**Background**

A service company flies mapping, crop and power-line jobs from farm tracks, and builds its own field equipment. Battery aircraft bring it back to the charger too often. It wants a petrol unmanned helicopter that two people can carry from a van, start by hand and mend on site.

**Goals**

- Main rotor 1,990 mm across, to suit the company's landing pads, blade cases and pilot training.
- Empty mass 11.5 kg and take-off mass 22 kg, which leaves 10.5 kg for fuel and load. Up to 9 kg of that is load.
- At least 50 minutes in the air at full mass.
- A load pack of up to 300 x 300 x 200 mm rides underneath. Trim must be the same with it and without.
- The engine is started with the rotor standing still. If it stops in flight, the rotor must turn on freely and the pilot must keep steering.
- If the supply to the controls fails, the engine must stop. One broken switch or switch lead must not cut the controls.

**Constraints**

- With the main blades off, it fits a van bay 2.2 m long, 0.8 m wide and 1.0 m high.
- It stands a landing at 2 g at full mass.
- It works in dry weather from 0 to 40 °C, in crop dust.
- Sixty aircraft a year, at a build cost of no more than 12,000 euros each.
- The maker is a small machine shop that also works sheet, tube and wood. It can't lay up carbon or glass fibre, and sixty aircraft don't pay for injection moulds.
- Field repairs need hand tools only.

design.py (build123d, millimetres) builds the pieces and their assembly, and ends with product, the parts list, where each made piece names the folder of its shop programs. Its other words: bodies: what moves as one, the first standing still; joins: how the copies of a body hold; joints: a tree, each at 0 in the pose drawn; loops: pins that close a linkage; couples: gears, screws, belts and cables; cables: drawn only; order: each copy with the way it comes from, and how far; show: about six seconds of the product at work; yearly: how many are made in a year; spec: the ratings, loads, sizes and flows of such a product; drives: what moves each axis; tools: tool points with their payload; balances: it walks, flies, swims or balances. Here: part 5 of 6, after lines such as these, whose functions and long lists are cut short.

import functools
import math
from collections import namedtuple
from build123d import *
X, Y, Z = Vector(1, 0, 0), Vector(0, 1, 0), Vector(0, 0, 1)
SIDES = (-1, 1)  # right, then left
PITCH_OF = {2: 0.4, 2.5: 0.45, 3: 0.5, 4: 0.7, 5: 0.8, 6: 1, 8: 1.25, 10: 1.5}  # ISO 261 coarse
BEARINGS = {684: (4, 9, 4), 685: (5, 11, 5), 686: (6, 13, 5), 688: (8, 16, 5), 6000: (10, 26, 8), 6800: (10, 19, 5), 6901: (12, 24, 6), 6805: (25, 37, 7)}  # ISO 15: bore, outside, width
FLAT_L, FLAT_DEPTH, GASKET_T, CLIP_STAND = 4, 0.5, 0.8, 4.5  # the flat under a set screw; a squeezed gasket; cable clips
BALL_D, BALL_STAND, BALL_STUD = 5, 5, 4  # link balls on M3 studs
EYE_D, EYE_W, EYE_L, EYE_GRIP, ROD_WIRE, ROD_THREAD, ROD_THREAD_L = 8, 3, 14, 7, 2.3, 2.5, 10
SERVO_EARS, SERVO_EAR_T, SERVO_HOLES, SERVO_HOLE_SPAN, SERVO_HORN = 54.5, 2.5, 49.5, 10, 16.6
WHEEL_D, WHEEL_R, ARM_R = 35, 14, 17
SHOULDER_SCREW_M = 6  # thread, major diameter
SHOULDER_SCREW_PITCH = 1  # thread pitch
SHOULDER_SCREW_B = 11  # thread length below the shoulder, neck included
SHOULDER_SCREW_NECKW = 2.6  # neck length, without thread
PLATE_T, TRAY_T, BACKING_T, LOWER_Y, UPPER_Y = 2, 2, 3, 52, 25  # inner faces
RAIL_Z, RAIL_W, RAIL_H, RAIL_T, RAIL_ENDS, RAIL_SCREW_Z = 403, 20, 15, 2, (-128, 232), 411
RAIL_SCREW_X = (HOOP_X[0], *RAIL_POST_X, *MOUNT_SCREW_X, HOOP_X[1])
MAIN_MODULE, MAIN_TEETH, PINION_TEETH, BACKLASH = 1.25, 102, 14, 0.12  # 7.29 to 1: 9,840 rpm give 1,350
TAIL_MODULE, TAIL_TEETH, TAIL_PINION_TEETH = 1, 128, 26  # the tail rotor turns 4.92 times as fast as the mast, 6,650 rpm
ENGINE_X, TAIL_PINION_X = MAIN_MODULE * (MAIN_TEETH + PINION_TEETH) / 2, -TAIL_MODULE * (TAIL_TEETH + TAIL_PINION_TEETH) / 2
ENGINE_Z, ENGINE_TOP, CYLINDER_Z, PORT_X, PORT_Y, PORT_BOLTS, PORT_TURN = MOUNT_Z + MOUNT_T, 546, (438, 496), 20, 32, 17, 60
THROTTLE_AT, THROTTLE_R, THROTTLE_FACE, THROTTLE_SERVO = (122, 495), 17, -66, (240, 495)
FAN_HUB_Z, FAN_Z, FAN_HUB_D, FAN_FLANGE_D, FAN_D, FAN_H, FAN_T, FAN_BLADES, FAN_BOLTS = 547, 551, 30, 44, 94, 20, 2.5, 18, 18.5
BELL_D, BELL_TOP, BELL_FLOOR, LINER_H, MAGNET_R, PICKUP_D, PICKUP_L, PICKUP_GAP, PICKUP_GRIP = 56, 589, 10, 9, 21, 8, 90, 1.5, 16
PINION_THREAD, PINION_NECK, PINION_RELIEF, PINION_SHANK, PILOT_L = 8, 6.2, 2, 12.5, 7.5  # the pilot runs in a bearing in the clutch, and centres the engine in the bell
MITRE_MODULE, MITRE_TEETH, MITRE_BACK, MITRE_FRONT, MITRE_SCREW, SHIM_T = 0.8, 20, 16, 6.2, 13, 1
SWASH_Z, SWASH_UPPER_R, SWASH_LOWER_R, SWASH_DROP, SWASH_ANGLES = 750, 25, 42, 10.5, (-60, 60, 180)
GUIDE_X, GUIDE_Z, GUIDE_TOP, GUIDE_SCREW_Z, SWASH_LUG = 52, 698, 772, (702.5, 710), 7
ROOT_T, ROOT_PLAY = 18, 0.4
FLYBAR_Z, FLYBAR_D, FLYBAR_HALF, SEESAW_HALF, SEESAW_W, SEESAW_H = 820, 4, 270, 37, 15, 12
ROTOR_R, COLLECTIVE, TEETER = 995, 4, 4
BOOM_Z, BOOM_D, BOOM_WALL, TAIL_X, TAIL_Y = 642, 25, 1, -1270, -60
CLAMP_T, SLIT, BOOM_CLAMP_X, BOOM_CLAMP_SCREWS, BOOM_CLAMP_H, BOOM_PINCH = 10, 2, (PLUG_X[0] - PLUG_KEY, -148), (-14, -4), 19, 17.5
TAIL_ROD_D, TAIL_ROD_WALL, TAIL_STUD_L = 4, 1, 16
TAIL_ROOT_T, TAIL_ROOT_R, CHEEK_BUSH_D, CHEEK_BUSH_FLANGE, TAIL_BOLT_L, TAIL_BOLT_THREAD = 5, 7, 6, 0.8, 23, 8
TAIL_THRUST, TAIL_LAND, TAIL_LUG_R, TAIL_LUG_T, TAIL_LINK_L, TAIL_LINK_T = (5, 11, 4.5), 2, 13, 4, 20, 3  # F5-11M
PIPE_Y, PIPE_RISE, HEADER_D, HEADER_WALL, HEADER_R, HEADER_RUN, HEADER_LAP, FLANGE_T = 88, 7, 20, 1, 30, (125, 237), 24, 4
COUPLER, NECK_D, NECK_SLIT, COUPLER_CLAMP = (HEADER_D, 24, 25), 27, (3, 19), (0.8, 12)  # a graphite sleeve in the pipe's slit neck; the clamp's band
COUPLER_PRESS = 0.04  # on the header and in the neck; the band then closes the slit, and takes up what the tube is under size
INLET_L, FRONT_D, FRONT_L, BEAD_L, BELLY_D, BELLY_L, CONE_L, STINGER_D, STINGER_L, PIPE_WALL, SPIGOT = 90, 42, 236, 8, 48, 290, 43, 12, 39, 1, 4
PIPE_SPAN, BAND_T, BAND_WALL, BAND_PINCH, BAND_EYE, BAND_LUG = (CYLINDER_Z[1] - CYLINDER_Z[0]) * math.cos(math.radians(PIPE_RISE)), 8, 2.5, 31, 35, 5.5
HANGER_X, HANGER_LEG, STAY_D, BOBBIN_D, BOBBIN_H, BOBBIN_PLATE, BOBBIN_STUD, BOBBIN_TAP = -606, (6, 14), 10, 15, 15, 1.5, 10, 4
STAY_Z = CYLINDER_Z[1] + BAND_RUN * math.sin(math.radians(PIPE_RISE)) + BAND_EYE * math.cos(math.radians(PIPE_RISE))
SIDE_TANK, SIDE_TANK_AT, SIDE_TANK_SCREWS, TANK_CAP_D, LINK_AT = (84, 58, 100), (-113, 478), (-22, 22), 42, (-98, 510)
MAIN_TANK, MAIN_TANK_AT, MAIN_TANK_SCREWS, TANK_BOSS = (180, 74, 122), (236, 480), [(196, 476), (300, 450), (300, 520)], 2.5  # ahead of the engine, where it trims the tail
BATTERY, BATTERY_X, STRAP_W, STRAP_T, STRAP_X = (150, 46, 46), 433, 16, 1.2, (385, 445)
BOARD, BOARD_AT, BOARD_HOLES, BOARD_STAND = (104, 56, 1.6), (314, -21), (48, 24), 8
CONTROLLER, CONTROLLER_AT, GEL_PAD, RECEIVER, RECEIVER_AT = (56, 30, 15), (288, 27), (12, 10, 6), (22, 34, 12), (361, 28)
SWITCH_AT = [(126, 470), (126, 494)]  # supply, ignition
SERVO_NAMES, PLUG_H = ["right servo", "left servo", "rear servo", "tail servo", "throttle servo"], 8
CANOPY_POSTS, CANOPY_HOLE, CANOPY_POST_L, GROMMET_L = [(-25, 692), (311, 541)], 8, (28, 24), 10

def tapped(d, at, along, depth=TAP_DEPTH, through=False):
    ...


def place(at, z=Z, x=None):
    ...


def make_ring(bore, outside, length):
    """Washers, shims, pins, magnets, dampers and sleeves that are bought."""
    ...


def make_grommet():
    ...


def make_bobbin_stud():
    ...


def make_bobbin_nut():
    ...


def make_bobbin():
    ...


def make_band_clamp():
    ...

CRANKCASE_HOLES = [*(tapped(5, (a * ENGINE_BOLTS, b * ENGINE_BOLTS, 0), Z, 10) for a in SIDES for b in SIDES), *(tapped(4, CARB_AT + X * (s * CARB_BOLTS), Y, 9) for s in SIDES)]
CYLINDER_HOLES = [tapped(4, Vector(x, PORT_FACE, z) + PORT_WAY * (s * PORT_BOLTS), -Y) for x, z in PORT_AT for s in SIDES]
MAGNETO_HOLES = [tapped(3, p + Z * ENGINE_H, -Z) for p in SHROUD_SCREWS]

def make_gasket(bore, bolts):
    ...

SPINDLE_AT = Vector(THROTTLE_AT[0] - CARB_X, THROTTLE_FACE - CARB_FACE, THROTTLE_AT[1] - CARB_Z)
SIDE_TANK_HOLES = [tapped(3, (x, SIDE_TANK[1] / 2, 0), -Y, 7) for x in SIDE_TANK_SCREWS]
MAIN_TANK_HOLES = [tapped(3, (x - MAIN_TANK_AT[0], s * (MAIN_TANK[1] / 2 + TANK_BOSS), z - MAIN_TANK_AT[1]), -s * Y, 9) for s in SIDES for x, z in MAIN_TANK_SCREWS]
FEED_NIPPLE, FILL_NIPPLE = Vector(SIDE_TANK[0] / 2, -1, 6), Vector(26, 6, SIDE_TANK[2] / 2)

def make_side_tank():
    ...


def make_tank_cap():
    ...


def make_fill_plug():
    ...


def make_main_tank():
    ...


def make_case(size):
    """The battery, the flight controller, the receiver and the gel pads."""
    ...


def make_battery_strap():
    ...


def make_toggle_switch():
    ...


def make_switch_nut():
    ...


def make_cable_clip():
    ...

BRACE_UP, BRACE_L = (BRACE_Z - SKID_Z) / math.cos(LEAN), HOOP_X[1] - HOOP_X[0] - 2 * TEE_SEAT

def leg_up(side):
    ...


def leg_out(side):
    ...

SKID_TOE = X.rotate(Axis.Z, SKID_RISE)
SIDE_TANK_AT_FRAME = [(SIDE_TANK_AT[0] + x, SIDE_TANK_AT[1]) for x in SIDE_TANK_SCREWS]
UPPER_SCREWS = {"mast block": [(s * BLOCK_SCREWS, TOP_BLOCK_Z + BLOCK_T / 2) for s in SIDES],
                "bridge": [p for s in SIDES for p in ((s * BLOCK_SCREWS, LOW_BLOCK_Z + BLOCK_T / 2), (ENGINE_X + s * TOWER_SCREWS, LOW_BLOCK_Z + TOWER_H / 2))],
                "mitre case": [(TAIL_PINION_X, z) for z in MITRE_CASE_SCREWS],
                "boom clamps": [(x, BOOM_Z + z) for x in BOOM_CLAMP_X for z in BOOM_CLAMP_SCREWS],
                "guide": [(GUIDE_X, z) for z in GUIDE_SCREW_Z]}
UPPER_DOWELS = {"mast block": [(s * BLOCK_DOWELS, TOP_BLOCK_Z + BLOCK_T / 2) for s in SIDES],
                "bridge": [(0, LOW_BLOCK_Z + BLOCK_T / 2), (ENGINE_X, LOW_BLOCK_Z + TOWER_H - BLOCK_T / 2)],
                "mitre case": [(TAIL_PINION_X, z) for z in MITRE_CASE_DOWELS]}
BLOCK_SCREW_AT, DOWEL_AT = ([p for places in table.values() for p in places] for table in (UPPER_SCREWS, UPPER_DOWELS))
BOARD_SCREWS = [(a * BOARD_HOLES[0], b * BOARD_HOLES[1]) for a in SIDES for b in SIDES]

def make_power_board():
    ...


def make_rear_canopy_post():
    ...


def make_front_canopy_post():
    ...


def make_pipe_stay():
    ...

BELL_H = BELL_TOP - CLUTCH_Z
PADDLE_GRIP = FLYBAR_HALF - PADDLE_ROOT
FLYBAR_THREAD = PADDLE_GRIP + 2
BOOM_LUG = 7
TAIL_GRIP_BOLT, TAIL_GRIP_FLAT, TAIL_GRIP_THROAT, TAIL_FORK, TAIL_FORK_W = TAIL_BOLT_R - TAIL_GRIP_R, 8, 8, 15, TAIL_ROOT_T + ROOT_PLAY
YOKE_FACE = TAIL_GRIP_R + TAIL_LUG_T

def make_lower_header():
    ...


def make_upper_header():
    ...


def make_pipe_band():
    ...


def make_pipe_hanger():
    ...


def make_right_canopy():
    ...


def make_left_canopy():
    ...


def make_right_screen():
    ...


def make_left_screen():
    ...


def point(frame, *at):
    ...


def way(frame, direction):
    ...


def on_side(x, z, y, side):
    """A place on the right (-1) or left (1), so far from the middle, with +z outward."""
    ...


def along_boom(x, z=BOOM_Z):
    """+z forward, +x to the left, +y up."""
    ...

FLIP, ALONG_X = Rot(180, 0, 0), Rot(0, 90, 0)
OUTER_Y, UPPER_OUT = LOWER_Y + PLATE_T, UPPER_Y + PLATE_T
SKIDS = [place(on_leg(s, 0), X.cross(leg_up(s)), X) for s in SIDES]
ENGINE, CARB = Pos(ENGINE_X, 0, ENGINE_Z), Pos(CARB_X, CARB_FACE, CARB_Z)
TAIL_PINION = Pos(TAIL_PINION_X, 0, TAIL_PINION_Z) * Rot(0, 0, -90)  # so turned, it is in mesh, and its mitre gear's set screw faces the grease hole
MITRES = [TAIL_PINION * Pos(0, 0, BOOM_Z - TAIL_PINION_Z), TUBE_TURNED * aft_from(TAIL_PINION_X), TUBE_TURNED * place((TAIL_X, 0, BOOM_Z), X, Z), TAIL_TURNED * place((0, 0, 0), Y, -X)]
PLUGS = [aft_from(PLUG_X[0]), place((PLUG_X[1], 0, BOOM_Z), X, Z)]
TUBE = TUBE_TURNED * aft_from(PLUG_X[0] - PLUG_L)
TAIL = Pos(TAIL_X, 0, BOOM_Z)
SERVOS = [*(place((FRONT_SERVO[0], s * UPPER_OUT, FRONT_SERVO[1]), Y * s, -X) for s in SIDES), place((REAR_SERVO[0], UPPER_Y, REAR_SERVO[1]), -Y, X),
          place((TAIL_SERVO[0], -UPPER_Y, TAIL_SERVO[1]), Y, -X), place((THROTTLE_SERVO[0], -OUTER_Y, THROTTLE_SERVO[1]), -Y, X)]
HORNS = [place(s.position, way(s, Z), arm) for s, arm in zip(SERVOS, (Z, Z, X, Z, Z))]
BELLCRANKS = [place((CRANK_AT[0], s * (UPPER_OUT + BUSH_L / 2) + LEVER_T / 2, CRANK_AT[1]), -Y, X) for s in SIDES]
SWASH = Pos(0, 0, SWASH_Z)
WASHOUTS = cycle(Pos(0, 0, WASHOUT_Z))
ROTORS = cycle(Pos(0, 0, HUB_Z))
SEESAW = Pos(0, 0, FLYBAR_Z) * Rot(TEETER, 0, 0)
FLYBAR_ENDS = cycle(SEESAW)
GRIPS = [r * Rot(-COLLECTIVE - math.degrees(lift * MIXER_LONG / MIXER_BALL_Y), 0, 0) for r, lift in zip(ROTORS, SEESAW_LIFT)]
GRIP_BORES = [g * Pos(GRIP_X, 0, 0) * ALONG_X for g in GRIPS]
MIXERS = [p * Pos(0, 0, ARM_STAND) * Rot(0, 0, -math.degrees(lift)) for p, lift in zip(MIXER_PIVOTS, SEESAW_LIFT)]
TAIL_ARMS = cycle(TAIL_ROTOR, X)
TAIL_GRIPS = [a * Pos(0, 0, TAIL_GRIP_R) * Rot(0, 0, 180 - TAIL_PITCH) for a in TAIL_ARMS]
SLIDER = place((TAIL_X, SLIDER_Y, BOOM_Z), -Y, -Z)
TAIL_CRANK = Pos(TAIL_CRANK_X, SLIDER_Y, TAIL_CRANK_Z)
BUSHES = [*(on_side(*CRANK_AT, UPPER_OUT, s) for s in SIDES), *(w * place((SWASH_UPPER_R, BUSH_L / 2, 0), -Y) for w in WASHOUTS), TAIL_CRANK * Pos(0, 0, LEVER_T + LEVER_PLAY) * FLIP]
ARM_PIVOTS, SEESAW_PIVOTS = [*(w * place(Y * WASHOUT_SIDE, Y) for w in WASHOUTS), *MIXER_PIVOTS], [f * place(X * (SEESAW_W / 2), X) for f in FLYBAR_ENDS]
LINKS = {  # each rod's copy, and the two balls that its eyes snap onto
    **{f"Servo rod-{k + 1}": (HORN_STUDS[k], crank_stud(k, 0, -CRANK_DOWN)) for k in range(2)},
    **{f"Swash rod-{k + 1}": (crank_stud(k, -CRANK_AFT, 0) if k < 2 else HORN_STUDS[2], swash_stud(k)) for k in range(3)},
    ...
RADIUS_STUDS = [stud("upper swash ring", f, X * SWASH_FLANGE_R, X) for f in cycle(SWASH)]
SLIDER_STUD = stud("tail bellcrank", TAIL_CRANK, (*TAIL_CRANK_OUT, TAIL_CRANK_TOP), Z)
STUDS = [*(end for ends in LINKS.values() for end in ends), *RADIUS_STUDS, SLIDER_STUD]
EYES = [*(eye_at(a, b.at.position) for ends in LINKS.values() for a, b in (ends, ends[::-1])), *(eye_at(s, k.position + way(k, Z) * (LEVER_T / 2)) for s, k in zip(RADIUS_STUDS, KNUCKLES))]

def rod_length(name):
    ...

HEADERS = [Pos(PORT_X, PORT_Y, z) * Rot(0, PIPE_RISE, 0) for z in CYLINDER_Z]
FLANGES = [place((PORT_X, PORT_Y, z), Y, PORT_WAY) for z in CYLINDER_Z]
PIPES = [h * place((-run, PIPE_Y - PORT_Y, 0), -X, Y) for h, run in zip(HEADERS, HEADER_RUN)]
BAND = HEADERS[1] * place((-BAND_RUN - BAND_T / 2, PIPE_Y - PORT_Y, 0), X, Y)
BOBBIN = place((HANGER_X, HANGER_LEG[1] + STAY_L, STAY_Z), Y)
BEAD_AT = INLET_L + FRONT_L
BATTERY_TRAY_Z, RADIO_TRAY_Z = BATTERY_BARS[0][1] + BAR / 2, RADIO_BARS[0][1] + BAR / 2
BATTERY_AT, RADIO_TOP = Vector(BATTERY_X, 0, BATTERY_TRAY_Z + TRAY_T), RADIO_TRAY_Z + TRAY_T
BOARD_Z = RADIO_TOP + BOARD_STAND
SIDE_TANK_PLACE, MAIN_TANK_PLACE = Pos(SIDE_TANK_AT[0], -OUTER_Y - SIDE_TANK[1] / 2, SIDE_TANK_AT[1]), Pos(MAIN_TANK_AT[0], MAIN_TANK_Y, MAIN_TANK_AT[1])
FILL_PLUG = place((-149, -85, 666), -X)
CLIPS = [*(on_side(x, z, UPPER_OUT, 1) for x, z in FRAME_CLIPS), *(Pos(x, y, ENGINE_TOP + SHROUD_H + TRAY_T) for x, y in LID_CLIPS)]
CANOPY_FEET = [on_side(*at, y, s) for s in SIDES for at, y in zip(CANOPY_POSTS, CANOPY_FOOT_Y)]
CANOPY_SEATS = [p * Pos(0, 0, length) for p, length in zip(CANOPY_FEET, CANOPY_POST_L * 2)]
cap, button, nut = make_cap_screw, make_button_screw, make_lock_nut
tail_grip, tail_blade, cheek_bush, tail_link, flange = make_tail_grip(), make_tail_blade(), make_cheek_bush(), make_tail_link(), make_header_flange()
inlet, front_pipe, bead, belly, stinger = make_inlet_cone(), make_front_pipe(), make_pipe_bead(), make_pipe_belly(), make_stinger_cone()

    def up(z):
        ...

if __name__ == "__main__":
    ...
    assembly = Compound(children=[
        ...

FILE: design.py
        *[g * place((TAIL_GRIP_FLAT + CHEEK_BUSH_FLANGE, 0, TAIL_GRIP_BOLT), X) * cap(3, TAIL_BOLT_L) for g in TAIL_GRIPS],  # Tail blade bolt
        *[g * place((-TAIL_GRIP_FLAT - CHEEK_BUSH_FLANGE, 0, TAIL_GRIP_BOLT), -X) * nut(3) for g in TAIL_GRIPS],  # Tail blade nut

        HEADERS[0] * make_lower_header(),  # Lower header-1
        HEADERS[1] * make_upper_header(),  # Upper header-1
        *[p * up(-GASKET_T) * make_gasket(18, PORT_BOLTS) for p in FLANGES],  # Exhaust gasket
        *[p * flange for p in FLANGES],  # Header flange
        *[p * Pos(s * PORT_BOLTS, 0, FLANGE_T) * cap(4, 10) for p in FLANGES for s in SIDES],  # Header screw
        *[p * make_ring(HEADER_D - COUPLER_PRESS, COUPLER[1] + COUPLER_PRESS, COUPLER[2]) for p in PIPES],  # Coupler
        *[p * up(2) * make_band_clamp() for p in PIPES],  # Coupler clamp
        *[p * inlet for p in PIPES],  # Inlet cone
        *[p * up(INLET_L) * front_pipe for p in PIPES],  # Front pipe
        *[p * up(BEAD_AT) * bead for p in PIPES],  # Pipe bead
        *[p * up(BEAD_AT + BEAD_L) * belly for p in PIPES],  # Pipe belly
        *[p * up(BEAD_AT + BEAD_L + BELLY_L) * stinger for p in PIPES],  # Stinger cone
        BAND * make_pipe_band(),  # Pipe band-1
        along_boom(HANGER_X - CLAMP_T / 2) * make_pipe_hanger(),  # Pipe hanger-1
        on_side(HANGER_X, BOOM_Z - BOOM_PINCH, BOOM_LUG, -1) * cap(3, 16),  # Hanger screw-1
        on_side(HANGER_X, STAY_Z, HANGER_LEG[1], 1) * make_pipe_stay(),  # Pipe stay-1
        place((HANGER_X, HANGER_LEG[0], STAY_Z), -Y) * cap(5, 16),  # Stay screw-1
        BOBBIN * make_bobbin_stud(),  # Bobbin stud-1
        BOBBIN * make_bobbin(),  # Bobbin-1
        BOBBIN * make_bobbin_nut(),  # Bobbin nut-1
        BAND * place((BAND_LUG, BAND_EYE, BAND_T / 2), X) * cap(4, 14),  # Upper band screw-1
        BAND * place((-BAND_LUG, -PIPE_SPAN - BAND_PINCH, BAND_T / 2), -X) * cap(3, 10),  # Lower band screw-1

        SIDE_TANK_PLACE * make_side_tank(),  # Side tank-1
        SIDE_TANK_PLACE * place((0, -SIDE_TANK[1] / 2, 4), -Y) * make_tank_cap(),  # Tank cap-1
        SIDE_TANK_PLACE * place(FEED_NIPPLE, X) * make_ring(9, 18, 2),  # Tank grommet-1
        FILL_PLUG * make_fill_plug(),  # Fill plug-1
        *[place((x, -LOWER_Y, z), Y) * button(3, 8) for x, z in SIDE_TANK_AT_FRAME],  # Side tank screw
        MAIN_TANK_PLACE * make_main_tank(),  # Main tank-1
        *[on_side(x, z, OUTER_Y, 1) * button(3, 10) for x, z in MAIN_TANK_SCREWS],  # Main tank screw
        Pos(BATTERY_AT) * make_case(BATTERY),  # Battery-1
        *[Pos(x, 0, BATTERY_TRAY_Z + (BATTERY[2] + TRAY_T) / 2) * make_battery_strap() for x in STRAP_X],  # Battery strap
        Pos(*BOARD_AT, BOARD_Z) * make_power_board(),  # Power board-1
        *[Pos(BOARD_AT[0] + x, BOARD_AT[1] + y, RADIO_TOP) * make_ring(3.2, 6, BOARD_STAND) for x, y in BOARD_SCREWS],  # Board spacer
        *[Pos(BOARD_AT[0] + x, BOARD_AT[1] + y, BOARD_Z + BOARD[2]) * button(3, 16) for x, y in BOARD_SCREWS],  # Board screw
        *[Pos(BOARD_AT[0] + x, BOARD_AT[1] + y, RADIO_TRAY_Z) * FLIP * nut(3) for x, y in BOARD_SCREWS],  # Board nut
        *[Pos(CONTROLLER_AT[0] + 18 * a, CONTROLLER_AT[1] + 6 * b, RADIO_TOP) * make_case(GEL_PAD) for a in SIDES for b in SIDES],  # Gel pad
        Pos(*CONTROLLER_AT, RADIO_TOP + GEL_PAD[2]) * make_case(CONTROLLER),  # Flight controller-1
        Pos(*RECEIVER_AT, RADIO_TOP) * make_case(RECEIVER),  # Receiver-1
        *[on_side(x, z, LOWER_Y + 3, 1) * make_toggle_switch() for x, z in SWITCH_AT],  # Switch
        *[on_side(x, z, OUTER_Y, 1) * make_switch_nut() for x, z in SWITCH_AT],  # Switch nut
        *[p * make_cable_clip() for p in CLIPS],  # Cable clip

        up(RAIL_Z) * make_right_canopy(),  # Right canopy-1
        up(RAIL_Z) * make_left_canopy(),  # Left canopy-1
        up(RAIL_Z) * make_right_screen(),  # Right screen-1
        up(RAIL_Z) * make_left_screen(),  # Left screen-1
        *[p * make_rear_canopy_post() for p in CANOPY_FEET[::2]],  # Rear canopy post
        *[p * make_front_canopy_post() for p in CANOPY_FEET[1::2]],  # Front canopy post
        *[p * up(-PLATE_T) * FLIP * button(3, 10) for p in CANOPY_FEET],  # Canopy post screw
        *[p * make_grommet() for p in CANOPY_SEATS],  # Grommet
        *[p * up(GROMMET_L) * make_ring(3.2, 12, 1) for p in CANOPY_SEATS],  # Canopy washer
        *[p * up(GROMMET_L + 1) * button(3, 16) for p in CANOPY_SEATS],  # Canopy screw
    ])

# ================ The product
LAMINATE, ALLOY, STRONG_ALLOY, STEEL = "phenolic laminate", "aluminium 6061-T6", "aluminium 7075-T6", "alloy steel 42CrMo4"
CARBON, BLACK, BRIGHT, GOLD, YELLOW = "#3a3b3e plastic", "black anodised", "aluminium", "#d8c070 anodised", "#ffdf12 paint"
ENGINE_NAME = "petrol engine, two-stroke in-line twin 52 cc, 3.8 kW at 10,500 rpm, with magneto"
CARB_NAME = "diaphragm carburettor, 16 mm bore, with throttle lever"
SERVO_NAME = "hobby servo standard 65 g, digital, 7.4 V, 3.2 N m"
SWASH_BEARING, TANK_NAME = "spherical plain bearing GE12, 12 x 22 x 10", "blow-moulded petrol header tank 0.45 l, sealed, with cap, clunk, three nipples and M3 inserts"
PIVOT_NAME, BOBBIN_NAME = "flanged ball bearing F683ZZ, 3 x 7 x 3", "silicone rubber mount 15 x 15 M4, stud 10 mm and tapped hole, 230 C"
LINED_STEEL = "mild steel strip with sintered bronze and PTFE lining"


def made(material, finish, *names):
    return {name: {"folder": name.lower().replace(" ", "_"), "material": material, "finish": finish} for name in names}


def standard(what, *names, finish="blackened steel"):
    return {name: {"bought": what, "finish": finish} for name in names}


def unit(what, material, finish, grams, holes=(), **more):
    threads = [{"male": False, "d": h.d, "pitch": PITCH_OF[h.d], "from": h.at, "to": h.at + h.along * h.depth} for h in holes] + more.pop("threads", [])
    return {"bought": what, "material": material, "finish": finish, "grams": grams, **({"threads": threads} if threads else {}), **more}


def male(d, start, end, pitch=None):
    return [{"male": True, "d": d, "pitch": pitch or PITCH_OF[d], "from": start, "to": end}]


def n(name, *numbers):
    return [f"{name}-{k}" for k in numbers]


def run(name, first, last):
    return n(name, *range(first, last + 1))


def one(*names):
    return [f"{name}-1" for name in names]


def each(k, *names):
    return [f"{name}-{k}" for name in names]


def bearing(size, *numbers):
    return n(f"Inner ring {size}", *numbers) + n(f"Outer ring {size}", *numbers)


def balls_on(body):
    return [f"Link ball-{k + 1}" for k, s in enumerate(STUDS) if s.body == body]


pieces = {
    **made("carbon fibre laminate", CARBON, "Left upper frame", "Right upper frame", "Left lower frame", "Right lower frame"),  # routed from bought plate
    **made(LAMINATE, CARBON, "Frame strap", "Floor", "Battery tray", "Radio tray", "Shroud lid", "Tail fin", "Tail wing"),
    **made(LAMINATE, "brown plastic", "Clutch liner"),
    **made("aluminium 6063-T6", BRIGHT, "Right rail", "Left rail", "Brace", "Torque tube", "Tray bar", "Tail rod"),
    **made(ALLOY, BRIGHT, "Hoop", "Skid"),
    **made("aluminium 6063-T6", BLACK, "Boom", "Strut"),
    **made(ALLOY, BRIGHT, "Short post", "Long post", "Frame spacer", "Rear canopy post", "Front canopy post", "Pipe stay", "Engine mount", "Fan hub", "Clutch bell", "Bridge", "Mast block", "Mast collar", "Gear hub",
           "Mitre case", "Mitre spacer", "Tail pinion block", "Boom clamp", "Boom plug", "Servo backing", "Upper swash ring", "Lower swash ring", "Swash guide", "Washout base", "Washout arm", "Seesaw", "Control arm", "Grip spacer", "Shaft spacer", "Pinion spacer", "Pipe band"),
    **made(ALLOY, "polished aluminium", "Intake flange", "Trumpet", "Inlet cone", "Front pipe", "Pipe bead", "Pipe belly", "Stinger cone"),
    **made(ALLOY, BLACK, "Cross member", "Saddle", "Bellcrank", "Knuckle", "Head button", "Mixer", "Tail socket", "Tail cheek", "Pipe hanger", "Bellcrank bracket", "Tail bellcrank", "Slider ring", "Pitch yoke", "Root plate"),
    **made(STRONG_ALLOY, BLACK, "Hub", "Blade grip", "Pitch arm", "Tail grip"),
    **made(ALLOY, GOLD, "Strut clamp", "Strut end"),
    **made(STEEL, "steel", "Mast", "Spindle", "Tail shaft", "Tube stub"),
    **made(STEEL, "blackened steel", "Pinion", "Tail pinion", "Gear sleeve", "Clutch", "Tail hub"),
    **made("stainless steel 304", "stainless steel", "Servo rod", "Swash rod", "Pitch rod", "Throttle rod", "Flybar", "Lower header", "Upper header", "Header flange", "Pivot bush", "Cheek bush"),
    **made("phosphor bronze", "bronze", "Slider sleeve"),
    **made("brass C360", "brass", "Flybar collar", "Root bush", "Blade weight"),
    **made("acetal (POM)", "black plastic", "Main gear", "Tail gear", "Tail link"),
    **made("PA12", "white plastic", "Tee"),
    **made("PA12", "black plastic", "Shroud", "Cowl", "Fan", "Rod guide", "Paddle"),
    **made("maple", "#38383a paint", "Upper blade half", "Lower blade half"),
    **made("ABS", YELLOW, "Right canopy", "Left canopy"),
    **made("PETG", "#101114 plastic", "Right screen", "Left screen"),
    **made("FR4", "green", "Power board"),

    **standard("ISO4762 M3x10", "Block screw", "Bracket screw", "Lower band screw"), **standard("ISO4762 M3x12", "Rail screw"), **standard("ISO4762 M3x35", "Tie screw"),
    **standard("ISO4762 M3x14", "Saddle screw", "Boom clamp screw", "Strut screw", "Fin screw", "Bracket key screw", "Mitre case screw"), **standard("ISO4762 M3x8", "Tail grip screw"),
    **standard("ISO4762 M3x16", "Hanger screw"), **standard("ISO4762 M3x30", "Strut bolt"),
    **standard("ISO4762 M4x10", "Header screw"), **standard("ISO4762 M4x12", "Starter screw"), **standard("ISO4762 M4x14", "Upper band screw"), **standard("ISO4762 M4x16", "Button screw"),
    **standard("ISO4762 M4x25", "Sleeve bolt"), **standard("ISO4762 M4x30", "Hub bolt"), **standard("ISO4762 M4x45", "Carburettor screw"),
    **standard("ISO4762 M5x10", "Pinion screw"), **standard("ISO4762 M5x16", "Stay screw"), **standard("ISO4762 M5x20", "Engine bolt"), **standard("ISO4762 M6x14", "Spindle screw"),
    **standard("ISO7380 M3x5", "Retaining screw"), **standard("ISO7380 M3x6", "Fan screw", "Wing screw"), **standard("ISO7380 M3x8", "Tray screw", "Shroud screw", "Tail gear screw", "Side tank screw"),
    **standard("ISO7380 M3x10", "Floor screw", "Bar screw", "Post screw", "Strap screw", "Main tank screw", "Servo screw", "Socket key screw", "Canopy post screw", "Pitch arm screw"),
    **standard("ISO7380 M3x12", "Pivot screw", "Cheek screw", "Main gear screw", "Boom key screw"), **standard("ISO7380 M3x16", "Bellcrank screw", "Board screw", "Canopy screw"),
    **standard("ISO7380 M4x5", "Grease plug"), **standard("ISO7380 M4x12", "Clutch screw"), **standard(f"ISO10642 M3x{ROOT_T}", "Root screw"),
    **standard("ISO4026 M3x4", "Mitre screw", "Control arm screw", "Flybar collar screw"), **standard("ISO4026 M4x5", "Tail hub screw", "Collar screw"),
    **standard("TAPPING 2.9x9.5", "Lid screw", "Cowl screw"), **standard("TAPPING 2.9x13", "Duct screw"), **standard("TAPPING 2.9x16", "Tee screw"), **standard("TAPPING 2.9x19", "Guide screw"),
    **standard("ISO10511 M3", "Floor nut", "Strap nut", "Strut nut", "Tail blade nut", "Board nut", finish="zinc steel"), **standard("ISO10511 M4", "Mast nut", finish="zinc steel"), **standard("ISO7040 M6", "Blade nut", finish="zinc steel"),
    **standard("ISO4035 M8", "Pickup nut", finish="zinc steel"), **standard("ISO7089 M3", "Tail grip washer", finish="steel"), **standard("ISO7089 M6", "Spindle washer", "Blade washer", finish="steel"),
    **standard("ISO2338 2x8", "Stub pin", finish="steel"), **standard("ISO2338 2x30", "Washout pin", finish="steel"), **standard("ISO2338 3x8", "Block dowel", finish="steel"), **standard("ISO2338 3x28", "Swash pin", finish="steel"),
    **standard("ROD M2.5x17", "Knuckle stud", finish="steel"), **standard(f"ROD M2.5x{TAIL_STUD_L}", "Tail rod stud", finish="steel"),
    **{name: {"bought": f"ROD M2.5x{rod_length(name)}", "finish": "steel"} for name in ("Mixer rod", "Flybar rod")},
    **{f"{ring} ring {size}": {"bought": f"BEARING {size}", "finish": "steel"} for size in BEARINGS for ring in ("Inner", "Outer")},
    **standard("MAGNET 4x2", "Magnet", finish="nickel"),

    "Crankcase": unit(ENGINE_NAME, "aluminium", "#b9b5a8 aluminium", 900, CRANKCASE_HOLES),
    "Cylinders": unit(ENGINE_NAME, "aluminium", "black paint", 900, CYLINDER_HOLES),
    "Magneto": unit(ENGINE_NAME, "aluminium", "#26262a paint", 560, MAGNETO_HOLES),
    "Crankshaft": unit(ENGINE_NAME, "steel", "steel", 520, threads=male(10, [0, 0, FAN_HUB_Z - ENGINE_Z], [0, 0, FAN_HUB_Z - ENGINE_Z + 11])),
    "Starter": unit("recoil starter with rope, handle and pawls that take the crank", "PA6-GF30", "black plastic", 190),
    "Carburettor": unit(CARB_NAME, "aluminium", "aluminium", 140),
    "Throttle lever": unit(CARB_NAME, "steel", "zinc steel", 8, [tapped(3, SPINDLE_AT + Z * THROTTLE_R, Y, BALL_STUD)]),
    "Servo": unit(SERVO_NAME, "PA6-GF30", "black plastic", 62),
    "Servo wheel": unit(SERVO_NAME, "acetal (POM)", "white plastic", 6, [tapped(3, (WHEEL_R, 0, SERVO_HORN), -Z, BALL_STUD)]),  # the thread is a moulded-in brass insert
    "Servo arm": unit(SERVO_NAME, "aluminium", "aluminium", 4, [tapped(3, (ARM_R, 0, SERVO_HORN), -Z, BALL_STUD)]),
    "Link ball": unit("link ball 5 mm on an M3 stud", "steel", "steel", 0.9, threads=male(3, [0, 0, -BALL_STAND], [0, 0, -BALL_STAND - BALL_STUD])),
    "Link eye": unit("snap-on ball link eye for a 5 mm ball, M2.5", "PA6", "black plastic", 0.3, [tapped(ROD_THREAD, X * EYE_L, -X, EYE_GRIP + 1.5)], flexible=True),
    "Link pin": unit("shoulder screw 3 x 3.2, M2", "steel", "steel", 0.5, threads=male(2, [0, 0, 0], [0, 0, -3.5])),
    "Mitre gear": unit("stock mitre gear, module 0.8, 20 teeth, bore 6, carburised and hardened to 58 HRC", "case-hardening steel 16MnCr5", "steel", 8, [tapped(3, (0, 6, MITRE_SCREW), -Y, 3)]),
    "Sprag bearing": unit("one-way sprag bearing CSK17, 17 x 40 x 12, 30 N m", "steel", "steel", 70),
    "Swash ball": unit(SWASH_BEARING, "steel", "chrome", 8), "Swash race": unit(SWASH_BEARING, "steel", "steel", 7),
    "Inner ring F683": unit(PIVOT_NAME, "bearing steel 100Cr6", "steel", 0.17), "Outer ring F683": unit(PIVOT_NAME, "bearing steel 100Cr6", "steel", 0.4),
    "Pivot shim": unit("shim ring 3 x 4.3 x 0.5", "steel", "steel", 0.03), "Seesaw spacer": unit("spacer ring 3 x 4.3 x 4", "steel", "steel", 0.22),
    "Lever bush": unit("wrapped composite bush 5 x 7 x 5", LINED_STEEL, "steel", 0.71), "Washout bush": unit("wrapped composite bush 12 x 14 x 12", LINED_STEEL, "steel", 3.7),
    "Blade bolt": unit("shoulder screw 8 x 30, M6, ISO 7379, 12.9", "alloy steel 12.9", "blackened steel", 19, threads=male(SHOULDER_SCREW_M, [0, 0, -SHOULDER_SCREW_NECKW], [0, 0, -SHOULDER_SCREW_B], SHOULDER_SCREW_PITCH)),
    "Tail blade": unit("carbon tail rotor blade 120 x 34, root 5, bushed for a 3 mm bolt, 12,000 rpm", "carbon fibre laminate", "black plastic", 10),
    "Tail blade bolt": unit("shanked blade bolt M3 x 23, thread 8, 12.9", "steel", "blackened steel", 1.7, threads=male(3, [0, 0, TAIL_BOLT_THREAD - TAIL_BOLT_L], [0, 0, -TAIL_BOLT_L])),
    "Thrust cage": unit("thrust ball bearing F10-18M", "steel", "steel", 3.6), "Thrust race": unit("thrust ball bearing F10-18M", "steel", "steel", 1.8),
    "Tail thrust cage": unit("thrust ball bearing F5-11M", "steel", "steel", 1.2), "Tail thrust race": unit("thrust ball bearing F5-11M", "steel", "steel", 0.7),
    "Thrust shim": unit("shim ring 10 x 12.8 x 0.5", "steel", "steel", 0.2), "Tail thrust shim": unit("shim ring 5 x 6.8 x 0.5", "steel", "steel", 0.06),
    "Mitre shim": unit("shim ring 6 x 8 x 1", "steel", "steel", 0.2), "Flybar shim": unit("shim ring 4 x 5.5 x 0.5", "steel", "steel", 0.04),
    "Pinion washer": unit("large washer ISO 7093 M5", "steel", "steel", 1.5), "Retaining washer": unit("large washer ISO 7093 M3", "steel", "steel", 0.35),

    "Swash circlip": unit("shaft circlip DIN 471 25 x 1.2, groove 23.9 x 1.3", "spring steel", "blackened steel", 1.8, flexible=True),
    "Intake gasket": unit("carburettor gasket, aramid fibre 1 mm", "fibre", "dark grey plastic", 0.8),  # both kinds are drawn as their screws squeeze them, by 20%
    "Exhaust gasket": unit("exhaust gasket, graphite on steel 1 mm, 550 C", "graphite", "dark grey paint", 1.5),
    "Cable clip": unit("self-adhesive cable clip for 3 mm", "PA6", "black plastic", 0.3),
    "Damper": unit("rotor head damper 10 x 16 x 9, 85 Shore A", "rubber NBR", "black rubber", 1.4),
    "Tube support": unit("torque tube bearing holder 16 x 23 x 9", "rubber NBR", "black rubber", 2.5),
    "Skid cap": unit("ribbed end plug for a 12 x 1.5 tube", "TPE", "black rubber", 1),
    "Grommet": unit("canopy grommet with brass eyelet for an 8 mm hole", "rubber EPDM", "light grey rubber", 0.7),
    "Canopy washer": unit("finishing washer 3.2 x 12 x 1", "aluminium", "aluminium", 0.3),
    "Coupler": unit("exhaust joint sleeve 20 x 24 x 25, graphite on stainless mesh, 550 C", "graphite", "dark grey paint", 7),
    "Coupler clamp": unit("stainless screw band clamp 27 x 12", "stainless steel 304", "stainless steel", 14),
    "Bobbin stud": unit(BOBBIN_NAME, "steel", "zinc steel", 2.9, threads=male(4, [0, 0, 0], [0, 0, -BOBBIN_STUD])), "Bobbin": unit(BOBBIN_NAME, "silicone", "black rubber", 2.4),
    "Bobbin nut": unit(BOBBIN_NAME, "steel", "zinc steel", 2.3, [tapped(4, Z * BOBBIN_H, -Z, BOBBIN_TAP)]),
    "Side tank": unit(TANK_NAME, "HDPE", "white plastic", 70, SIDE_TANK_HOLES), "Tank cap": unit(TANK_NAME, "PA6", "#333335 plastic", 12), "Tank grommet": unit(TANK_NAME, "rubber NBR", "black rubber", 0.5),
    "Fill plug": unit("fuel line plug for 3 mm hose", "acetal (POM)", "#dcd24a plastic", 0.2),
    "Main tank": unit("blow-moulded petrol tank 1.5 l with clunk, vent and M3 inserts", "HDPE", "#202022 plastic", 150, MAIN_TANK_HOLES),
    "Battery": unit("lithium-ion battery of eight 21700 cells, 7.4 V 16 Ah, 60 A, with protection, thermistor and XT60 plug", "PVC", "blue plastic", 600),
    "Battery strap": unit("hook-and-loop strap 16 x 250", "fabric", "black fabric", 3),
    "Board spacer": unit("nylon spacer 3.2 x 6 x 8", "PA6", "white plastic", 0.2),
    "Flight controller": unit("helicopter flight controller with gyros and governor, 5 V 1.5 W", "aluminium", "dark grey paint", 45),
    "Receiver": unit("2.4 GHz receiver, 5 V 0.3 W, on foam tape", "ABS", "black plastic", 12),
    "Gel pad": unit("self-adhesive silicone gel pad 12 x 10 x 6", "silicone", "light blue rubber", 0.8),
    "Switch": unit("miniature toggle switch, 250 V 3 A, M6 x 0.75 bush", "brass", "chrome", 5, threads=male(6, [0, 0, 5], [0, 0, -3], 0.75)),
    "Switch nut": unit("panel nut M6 x 0.75", "brass", "nickel", 0.45, threads=[{"male": False, "d": 6, "pitch": 0.75, "from": [0, 0, 0], "to": [0, 0, 2]}]),
    "Speed pickup": unit("Hall speed pickup M8 x 70, 5 V", "brass", "nickel", 20, threads=male(PICKUP_D, [0, 0, 0], [0, 0, PICKUP_L])),
}
pieces["Pinion"]["threads"] = male(PINION_THREAD, [0, 0, -PINION_RELIEF], [0, 0, -BELL_FLOOR])
pieces["Clutch bell"]["threads"] = [{"male": False, "d": PINION_THREAD, "pitch": PITCH_OF[PINION_THREAD], "from": [0, 0, BELL_H], "to": [0, 0, BELL_H - BELL_FLOOR]}]
pieces["Flybar"]["threads"] = male(4, [0, 0, 0], [0, 0, FLYBAR_THREAD]) + male(4, [0, 0, 2 * FLYBAR_HALF], [0, 0, 2 * FLYBAR_HALF - FLYBAR_THREAD])
pieces["Paddle"]["threads"] = [{"male": False, "d": 4, "pitch": PITCH_OF[4], "from": [0, 0, 0], "to": [PADDLE_GRIP + 2, 0, 0]}]

PAIR = (1, 2)
HORN_COPIES = n("Servo wheel", 1, 2) + n("Servo arm", 1, 2, 3)
LINK_BODY = {copy: copy.lower().replace("-", " ") for copy in LINKS}
ON_PIVOT = ("Inner ring F683", "Pivot shim")
bodies = {
    "frame": one("Left upper frame"),
    "rotor": [*one("Mast", "Mast collar", "Gear sleeve", "Sprag bearing", "Gear hub", "Main gear", "Tail gear", "Sleeve bolt", "Hub bolt", "Hub", "Head button", "Button screw", "Spindle"),
              *run("Main gear screw", 1, 6), *run("Tail gear screw", 1, 6), *run("Inner ring 6800", 1, 4), *n("Outer ring F683", 9, 10),
              *(c for k in PAIR for c in each(k, "Collar screw", "Mast nut", "Inner ring 6901", "Washout pin", "Damper", "Grip spacer", "Thrust race", "Thrust shim", "Spindle washer", "Spindle screw"))],
    "pinion": [*one("Pinion", "Clutch bell", "Clutch liner", "Pinion spacer", "Pinion washer", "Pinion screw"), *n("Magnet", 1, 2), *n("Inner ring 6000", 1, 2), "Inner ring 686-9"],
    "crank": [*one("Crankshaft", "Fan hub", "Fan", "Clutch"), *run("Fan screw", 1, 4), *n("Clutch screw", 1, 2), "Outer ring 686-9"],
    "tail pinion": [*one("Tail pinion", "Mitre spacer", "Mitre gear", "Mitre screw", "Mitre shim"), *n("Inner ring 686", 1, 2)],
    "torque tube": ["Torque tube-1", *n("Tube stub", 1, 2), *n("Stub pin", 1, 2), *(c for k in (2, 3) for c in each(k, "Mitre gear", "Mitre screw", "Mitre shim")), *run("Inner ring 686", 3, 6), *run("Inner ring 688", 1, 3)],
    "tail rotor": [*one("Tail shaft", "Shaft spacer", "Tail hub", "Tail hub screw"), *each(4, "Mitre gear", "Mitre screw", "Mitre shim"), *n("Inner ring 686", 7, 8), *run("Inner ring 685", 1, 4),
                   *(c for k in PAIR for c in each(k, "Tail thrust race", "Tail thrust shim", "Tail grip washer", "Tail grip screw"))],
    **{name: [horn] for name, horn in zip(SERVO_NAMES, HORN_COPIES)},
    "throttle": one("Throttle lever"),
    **{f"bellcrank {k}": each(k, "Bellcrank", "Lever bush") for k in PAIR},
    "swash ball": one("Swash ball"),
    "upper swash ring": one("Upper swash ring", "Swash race", "Inner ring 6805", "Swash circlip"),
    "lower swash ring": [*one("Lower swash ring", "Outer ring 6805", "Swash pin"), *run("Retaining washer", 1, 3), *run("Retaining screw", 1, 3)],
    "washout base": [*one("Washout base", "Washout bush"), *(c for k in range(1, 5) for c in each(k, *ON_PIVOT)), *n("Pivot screw", 1, 2)],
    **{f"washout arm {k}": [f"Washout arm-{k}", *n("Outer ring F683", 2 * k - 1, 2 * k), f"Pivot bush-{k + 2}", f"Pivot screw-{k + 6}"] for k in PAIR},
    **{f"radius link {k}": [*each(k, "Knuckle", "Knuckle stud"), f"Lever bush-{k + 2}", f"Link eye-{2 * len(LINKS) + k}"] for k in PAIR},
    "seesaw": ["Seesaw-1", *n("Seesaw spacer", 1, 2), *each(9, *ON_PIVOT), *each(10, *ON_PIVOT), *n("Pivot screw", 5, 6), *n("Outer ring 684", 1, 2)],
    "flybar": ["Flybar-1", *(c for k in PAIR for c in each(k, "Inner ring 684", "Flybar shim", "Control arm", "Control arm screw", "Paddle")), *run("Flybar collar", 1, 4), *run("Flybar collar screw", 1, 4)],
    **{f"blade {k}": [*each(k, "Blade grip", "Thrust cage", "Pitch arm", "Upper blade half", "Lower blade half", "Blade weight", "Root bush", "Blade bolt", "Blade washer", "Blade nut"), *run("Root screw", 4 * k - 3, 4 * k),
                      *(c for j in (2 * k - 1, 2 * k) for c in each(j, "Outer ring 6800", "Pitch arm screw", "Root plate") + each(j + 4, *ON_PIVOT)), f"Pivot screw-{k + 2}"] for k in PAIR},
    **{f"mixer {k}": [f"Mixer-{k}", *n("Outer ring F683", 2 * k + 3, 2 * k + 4)] for k in PAIR},
    "tail slider": [*one("Slider sleeve", "Pitch yoke"), "Inner ring 688-4", *n("Link pin", 2, 4)],
    "slider ring": ["Slider ring-1", "Outer ring 688-4"],
    "tail bellcrank": ["Tail bellcrank-1", "Lever bush-5"],
    **{f"tail blade {k}": [*each(k, "Tail grip", "Tail thrust cage", "Tail blade", "Tail blade bolt", "Tail blade nut"), *(c for j in (2 * k - 1, 2 * k) for c in each(j, "Outer ring 685", "Cheek bush")), f"Link pin-{2 * k - 1}"] for k in PAIR},
    **{f"tail link {k}": each(k, "Tail link") for k in PAIR},
    **{LINK_BODY[copy]: [copy, *n("Link eye", 2 * k + 1, 2 * k + 2)] for k, copy in enumerate(LINKS)},
}
bodies["tail rod 1"] += n("Tail rod stud", 1, 2)
bodies = {name: copies + balls_on(name) for name, copies in bodies.items()}


def joint(body, kind, on, frame, axis=Z, **more):
    return {"name": body, "type": kind, "on": on, "moves": body, "at": frame.position, "axis": way(frame, axis), **more}


SERVO_RANGE = [45, 45, 45, 20, 38]  # the controller's end points
joints = [
    joint("rotor", "hinge", "frame", ROTORS[0], -Z), joint("pinion", "hinge", "frame", Pos(ENGINE_X, 0, BELL_TOP)), joint("crank", "hinge", "frame", ENGINE),
    joint("tail pinion", "hinge", "frame", TAIL_PINION), joint("torque tube", "hinge", "frame", TUBE, -Z), joint("tail rotor", "hinge", "frame", TAIL, -Y),
    *(joint(name, "hinge", "frame", horn, range=[-turn, turn]) for name, horn, turn in zip(SERVO_NAMES, HORNS, SERVO_RANGE)),
    joint("throttle", "hinge", "frame", CARB * Pos(SPINDLE_AT), -Y),
    *(joint(f"bellcrank {k}", "hinge", "frame", BELLCRANKS[k - 1]) for k in PAIR),
    joint("swash ball", "slide", "rotor", SWASH, range=[-12, 12]), joint("upper swash ring", "ball", "swash ball", SWASH), joint("lower swash ring", "hinge", "upper swash ring", SWASH),
    joint("washout base", "slide", "rotor", WASHOUTS[0], range=[-7.5, 7.5]),
    *(joint(f"washout arm {k}", "hinge", "washout base", ARM_PIVOTS[k - 1]) for k in PAIR),
    *(joint(f"radius link {k}", "hinge", f"washout arm {k}", BUSHES[k + 1]) for k in PAIR),
    joint("seesaw", "hinge", "rotor", SEESAW, X, range=[-15 - TEETER, 15 - TEETER], holds_by="load"), joint("flybar", "hinge", "seesaw", SEESAW, Y),
    *(joint(f"blade {k}", "hinge", "rotor", GRIP_BORES[k - 1], -Z) for k in PAIR),
    *(joint(f"mixer {k}", "hinge", f"blade {k}", MIXERS[k - 1]) for k in PAIR),
    joint("tail slider", "slide", "tail rotor", SLIDER, range=[-4.7, 4.7]), joint("slider ring", "hinge", "tail slider", SLIDER), joint("tail bellcrank", "hinge", "frame", TAIL_CRANK),
    *(joint(f"tail blade {k}", "hinge", "tail rotor", TAIL_GRIPS[k - 1]) for k in PAIR),
    *(joint(f"tail link {k}", "hinge", "tail slider", TAIL_ARMS[k - 1] * Pos(TAIL_LINK_L, TAIL_LUG_R, YOKE_FACE)) for k in PAIR),
    *(joint(LINK_BODY[copy], "ball", a.body, EYES[2 * k], X) for k, (copy, (a, b)) in enumerate(LINKS.items())),
]
loops = [
    *({"between": [LINK_BODY[copy], b.body], "type": "ball", "at": b.at.position, "axis": way(b.at, Z)} for copy, (a, b) in LINKS.items()),
    *({"between": [f"radius link {k}", "upper swash ring"], "type": "ball", "at": s.at.position, "axis": way(s.at, Z)} for k, s in zip(PAIR, RADIUS_STUDS)),
    {"between": ["frame", "lower swash ring"], "type": "slot", "at": [GUIDE_X, 0, SWASH_Z], "axis": X, "along": Z},
    *({"between": ["slider ring", "tail bellcrank"], "type": "slot", "at": SLIDER_STUD.at.position, "axis": across, "along": Z} for across in (X, Y)),  # the cup holds the ball both ways, and lets it rise
    *({"between": [f"tail link {k}", f"tail blade {k}"], "at": point(a, 0, TAIL_LUG_R, YOKE_FACE + TAIL_LINK_T / 2), "axis": way(a, Z)} for k, a in zip(PAIR, TAIL_ARMS)),
]
couples = [
    {"follows": "pinion", "drive": "rotor", "ratio": MAIN_TEETH / PINION_TEETH, "between": ["Pinion-1", "Main gear-1"]},
    {"follows": "crank", "drive": "pinion", "ratio": 1, "between": ["Clutch-1", "Clutch liner-1"], "friction": True},
    {"follows": "tail pinion", "drive": "rotor", "ratio": TAIL_TEETH / TAIL_PINION_TEETH, "between": ["Tail pinion-1", "Tail gear-1"]},
    {"follows": "torque tube", "drive": "tail pinion", "ratio": 1, "between": ["Mitre gear-2", "Mitre gear-1"]},
    {"follows": "tail rotor", "drive": "torque tube", "ratio": 1, "between": ["Mitre gear-4", "Mitre gear-3"]},
]


def joined(how, firsts, seconds):
    return [[a, b, how] for a, b in zip(firsts * len(seconds) if len(firsts) == 1 else firsts, seconds * len(firsts) if len(seconds) == 1 else seconds)]


# Every screw, ball stud and rod in a metal thread has thread locker, and every pressed ring and pin has retaining compound; the joins name the fit only
joins = [
    *joined("press", n("Outer ring 6901", 1, 2), one("Bridge", "Mast block")), *joined("press", n("Outer ring 6000", 1, 2), one("Bridge")),
    *joined("press", run("Outer ring 6800", 1, 4), n("Blade grip", 1, 1, 2, 2)), *joined("press", run("Outer ring 685", 1, 4), n("Tail grip", 1, 1, 2, 2)),
    *joined("press", run("Outer ring 686", 1, 9), [*one("Mitre case", "Tail pinion block"), *n("Boom plug", 1, 1, 2, 2), *n("Tail cheek", 1, 2), "Clutch-1"]),
    *joined("press", run("Outer ring F683", 1, 10), [*n("Washout arm", 1, 1, 2, 2), *n("Mixer", 1, 1, 2, 2), *n("Hub", 1, 1)]),
    *joined("press", [*run("Lever bush", 1, 5), "Washout bush-1"], [*n("Bellcrank", 1, 2), *n("Knuckle", 1, 2), *one("Tail bellcrank", "Washout base")]),
    *joined("press", run("Block dowel", 1, 6), [*n("Mast block", 1, 1), *n("Bridge", 1, 1), *n("Mitre case", 1, 1)]),
    *joined("press", n("Outer ring 684", 1, 2), one("Seesaw")), *joined("press", run("Tube support", 1, 3), one("Boom")),
    *joined("press", one("Inner ring 6805", "Outer ring 6805", "Swash race", "Swash pin"), one("Upper swash ring", "Lower swash ring", "Upper swash ring", "Lower swash ring")),
    *joined("press", one("Sprag bearing"), one("Gear sleeve", "Gear hub")), *joined("press", n("Washout pin", 1, 2), one("Hub")), *joined("press", one("Trumpet"), one("Intake flange")),
    *joined("press", ["Outer ring 688-4", "Pitch yoke-1"], one("Slider ring", "Slider sleeve")), *joined("snap", one("Swash circlip"), one("Upper swash ring")),
    # These inner rings are a push fit on their shafts, between shoulders, so that the shafts can be drawn out
    *joined("press", ["Inner ring 688-4", *n("Inner ring 6901", 1, 2)], one("Slider sleeve", "Mast", "Mast")),
    *joined("press", run("Inner ring 686", 1, 8), [*n("Tail pinion", 1, 1), *n("Tube stub", 1, 1, 2, 2), *n("Tail shaft", 1, 1)]),
    *joined("press", n("Stub pin", 1, 2), n("Tube stub", 1, 2)), *joined("press", run("Skid cap", 1, 4), n("Skid", 1, 1, 2, 2)),
    *joined("glue", [*n("Tube stub", 1, 2), *run("Inner ring 688", 1, 3)], one("Torque tube")), *joined("glue", run("Strut end", 1, 4), n("Strut", 1, 1, 2, 2)),
    *(j for k in PAIR for j in joined("glue", [*each(k, "Upper blade half", "Blade weight", "Root bush"), f"Root plate-{2 * k - 1}"], each(k, "Lower blade half"))),
    *(j for k in PAIR for j in joined("glue", [f"Root bush-{k}", f"Root plate-{2 * k}"], each(k, "Upper blade half"))),
    *joined("glue", run("Cable clip", 1, 5), n("Left upper frame", 1, 1, 1) + n("Shroud lid", 1, 1)),
    *joined("glue", ["Clutch liner-1", *n("Magnet", 1, 2)], one("Clutch bell")),
    *joined("glue", one("Right canopy", "Right screen", "Left screen"), one("Left canopy", "Right canopy", "Left canopy")),
    *joined("glue", [*run("Gel pad", 1, 4), "Receiver-1"], one("Radio tray")), *joined("glue", run("Gel pad", 1, 4), one("Flight controller")),
    *joined("clamp", [*n("Boom clamp", 1, 2), *one("Strut clamp", "Pipe hanger"), *run("Rod guide", 1, 7)], one("Boom")), *joined("clamp", one("Pipe band"), n("Pipe belly", 1, 2)),
    *joined("clamp", n("Coupler clamp", 1, 2), n("Inlet cone", 1, 2)), *joined("press", n("Coupler", 1, 2, 1, 2), [*one("Lower header", "Upper header"), *n("Inlet cone", 1, 2)]),
    *joined("tie", n("Battery strap", 1, 2), one("Battery")), *joined("tie", n("Battery strap", 1, 2), one("Battery tray")),  # closed by their hooks and loops
    *joined("weld", one("Lower header", "Upper header"), n("Header flange", 1, 2)),  # TIG, as are the pipes
    *(j for k in PAIR for j in joined("weld", each(k, "Inlet cone", "Front pipe", "Pipe bead", "Pipe belly"), each(k, "Front pipe", "Pipe bead", "Pipe belly", "Stinger cone"))),
]

# ================ Order of assembly
def put(copies, way=None, travel=20):
    """One step: copies that come from one side. A name that begins with @ is a group."""
    return [{"put": [copies] if isinstance(copies, str) else copies, **({} if way is None else {"from": Vector(way).normalized(), "travel": travel})}]


def steps(*parts):
    return [step for part in parts for step in part]


def group(name, way, travel, *parts):
    """Builds the parts up aside, then fits them as one."""
    return [{"group": name, "steps": steps(*parts)}, *put("@" + name, way, travel)]


def both(name, count, travel=20, first=1):
    """So many copies from the right, then as many from the left."""
    return steps(*(put(run(name, first + k * count, first + (k + 1) * count - 1), Y * s, travel) for k, s in enumerate(SIDES)))


def in_turn(way, travel, *copies):
    return steps(*(put(c, way, travel) for c in copies))


def screw_in_balls(body):
    return steps(*(put(f"Link ball-{k + 1}", way(s.at, Z), 8) for k, s in enumerate(STUDS) if s.body == body))


def fit_servo(k):
    out, along = way(SERVOS[k - 1], Z), way(SERVOS[k - 1], X)
    return steps(put([f"Servo-{k}", HORN_COPIES[k - 1]], out, 35), put(f"Servo backing-{2 * k - 1}", -along, 12), put(f"Servo backing-{2 * k}", along, 16),
                 put(run("Servo screw", 4 * k - 3, 4 * k), -out, 12), screw_in_balls(SERVO_NAMES[k - 1]))


def fit_canopy_post(k):
    out = way(CANOPY_FEET[k - 1], Z)
    return put(f"{'Rear' if k % 2 else 'Front'} canopy post-{(k + 1) // 2}", out) + put(f"Canopy post screw-{k}", -out, 12)


def fit_pivot(k):
    out = way(BUSHES[k - 1], Z)
    return put(f"Pivot bush-{k}", out, 8) + put(f"Bellcrank screw-{k}" if k < 3 else f"Pivot screw-{k + 4}", out, 17 if k < 3 else 13)


def bush_lever(k):
    return put(f"Lever bush-{k}", way(BUSHES[k - 1], Z), 7)


def fit_arm(k, name, copy, *more):
    """A washout arm or a mixer takes its two bearings, and goes on its screw between two shims."""
    out = way(ARM_PIVOTS[k - 1], Z)
    return steps(put(f"Pivot shim-{2 * k - 1}", out, 5), group(name, out, 20, put(copy), put(bearing("F683", 2 * k - 1), -out, 4), put(bearing("F683", 2 * k), out, 4), screw_in_balls(name), *more),
                 in_turn(out, 13, f"Pivot shim-{2 * k}", f"Pivot screw-{k}"))


def fit_block(name, *parts):
    """A block comes with its dowels into the left upper frame, and is screwed to it at once."""
    dowels = [DOWEL_AT.index(p) + 1 for p in UPPER_DOWELS[name]]
    return group(name, -Y, 30, *parts, put(n("Block dowel", *dowels), Y, 8)) + block_screws(1, name)


def block_screws(side, *blocks):
    return put(n("Block screw", *(BLOCK_SCREW_AT.index(p) + 1 + len(BLOCK_SCREW_AT) * (side > 0) for block in blocks for p in UPPER_SCREWS[block])), Y * side, 12)


def rail_screws(side, *places):
    return put(n("Rail screw", *(RAIL_SCREW_X.index(x) + 1 + len(RAIL_SCREW_X) * (side > 0) for x in places)), Y * side, 14)


def fit_tie(k, side, slides_from, travel=20):
    return put(f"Frame spacer-{k}", slides_from, travel) + put(f"Tie screw-{k}", Y * side, 38)


def fit_mitre(k, onto, screw_travel=5):
    return put(f"Mitre gear-{k}", onto, 40) + put(f"Mitre screw-{k}", way(MITRES[k - 1], Y), screw_travel)


def fit_link(copy):
    """Screws the eyes onto a rod and snaps them over their balls."""
    k, (a, b) = list(LINKS).index(copy), LINKS[copy]
    along = b.at.position - a.at.position
    return group(LINK_BODY[copy], way(a.at, Z) + way(b.at, Z), 6, put(copy), put(f"Link eye-{2 * k + 1}", -along, 9), put(f"Link eye-{2 * k + 2}", along, 9))


def fit_leg_ties(k, s):
    """The brace and the skid of one side slide up the two legs."""
    out, high, low = leg_out(s), (2 * k + 3, 2 * k + 4), (2 * k - 1, 2 * k)
    tee_screws = lambda tees, which: put(n("Tee screw", *(2 * t - which for t in tees)), out, 18)
    return steps(group(f"brace {k}", -leg_up(s), BRACE_UP + 20, put(f"Brace-{k}"), put(f"Tee-{high[0]}", -X, 25), put(f"Tee-{high[1]}", X, 25), tee_screws(high, 0)), tee_screws(high, 1),
                 group(f"skid {k}", -leg_up(s), 25, put(f"Skid-{k}"), put(f"Tee-{low[1]}", -X, 420), put(f"Tee-{low[0]}", -X, 100), tee_screws(low, 1),
                       put(f"Skid cap-{low[0]}", -X, 12), put(f"Skid cap-{low[1]}", way(SKIDS[k - 1], SKID_TOE), 12)), tee_screws(low, 0))


def fit_grip(k):
    out, side = way(GRIP_BORES[k - 1], Z), way(GRIPS[k - 1], -Y)
    return steps(in_turn(out, 55, f"Damper-{k}", f"Grip spacer-{k}"),
                 group(f"grip {k}", out, 45, put(f"Blade grip-{k}"), put(bearing(6800, 2 * k - 1), -out, 8), put(f"Pitch arm-{k}", side), put(n("Pitch arm screw", 2 * k - 1, 2 * k), side, 14),
                       fit_arm(k + 2, f"mixer {k}", f"Mixer-{k}")),
                 in_turn(out, 65, *each(k, "Thrust cage", "Thrust race", "Thrust shim"), bearing(6800, 2 * k), *each(k, "Spindle washer", "Spindle screw")))


def fit_flybar_end(k):
    out, front = way(FLYBAR_ENDS[k - 1], Y), way(FLYBAR_ENDS[k - 1], X)
    return steps(put(f"Flybar shim-{k}", out, 240), put(f"Control arm-{k}", out, 270), put(f"Control arm screw-{k}", front, 6),
                 *(put(f"Flybar collar-{c}", out, 240) + put(f"Flybar collar screw-{c}", front, 6) for c in (2 * k - 1, 2 * k)), put(f"Paddle-{k}", out, 25))


def fit_washout_arm(k):
    return fit_arm(k, f"washout arm {k}", f"Washout arm-{k}", group(f"knuckle {k}", way(WASHOUTS[k - 1], -Y), 10, put(f"Knuckle-{k}"), bush_lever(k + 2)), fit_pivot(k + 2),
                   in_turn(-Z, 10, f"Knuckle stud-{k}", f"Link eye-{2 * len(LINKS) + k}"))


def fit_tail_grip(k):
    out = way(TAIL_ARMS[k - 1], Z)
    return steps(group(f"tail grip {k}", out, 20, put(f"Tail grip-{k}"), put(bearing(685, 2 * k - 1), -out, 8)),
                 in_turn(out, 35, *each(k, "Tail thrust cage", "Tail thrust race", "Tail thrust shim"), bearing(685, 2 * k), *each(k, "Tail grip washer", "Tail grip screw")))


def fit_blades(k):
    up, side = way(GRIPS[k - 1], Z), way(TAIL_GRIPS[k - 1], X)
    return steps(group(f"blade {k}", way(GRIPS[k - 1], X), 35, put(f"Lower blade half-{k}"), put(f"Root plate-{2 * k - 1}", -up, 8),
                       in_turn(up, 20, *each(k, "Root bush", "Blade weight", "Upper blade half"), f"Root plate-{2 * k}", n("Root screw", 4 * k - 1, 4 * k)), put(n("Root screw", 4 * k - 3, 4 * k - 2), -up, 20)),
                 put(f"Blade bolt-{k}", up, 45), in_turn(-up, 12, *each(k, "Blade washer", "Blade nut")),
                 put(f"Tail blade-{k}", way(TAIL_GRIPS[k - 1], Z), 20), put(f"Cheek bush-{2 * k - 1}", -side, 7), in_turn(side, 25, f"Cheek bush-{2 * k}", f"Tail blade bolt-{k}"), put(f"Tail blade nut-{k}", -side, 7))


def fit_plug(k):
    out = -way(PLUGS[k - 1], Z)
    return steps(group(f"plug {k}", out, 50, put(f"Boom plug-{k}"), put(bearing(686, 2 * k + 1), out, 8), put(bearing(686, 2 * k + 2), -out, 8)), put(f"Mitre shim-{k + 1}", out, 14), fit_mitre(k + 1, out))


def fit_pipe(k):
    return put(f"Coupler-{k}", PIPE_AFT, 30) + group(f"pipe {k}", PIPE_AFT, 60, put(f"Inlet cone-{k}"), in_turn(PIPE_AFT, 8, *each(k, "Front pipe", "Pipe bead", "Pipe belly", "Stinger cone")),
                                                     put(f"Coupler clamp-{k}", -PIPE_AFT, 20))


PIPE_AFT, TAIL_LINK = way(PIPES[0], Z), list(LINKS).index("Tail rod-1")

landing_gear = steps(
    put("Floor-1"), put(one("Right rail", "Left rail"), -Z), put(run("Floor screw", 1, 4), -Z, 12), put(run("Floor nut", 1, 4), Z, 8), put(n("Cross member", 1, 2), Z),
    in_turn(-Z, 20, n("Hoop", 1, 2), run("Saddle", 1, 4), run("Saddle screw", 1, 8)), *(fit_leg_ties(k, s) for k, s in zip(PAIR, SIDES)))
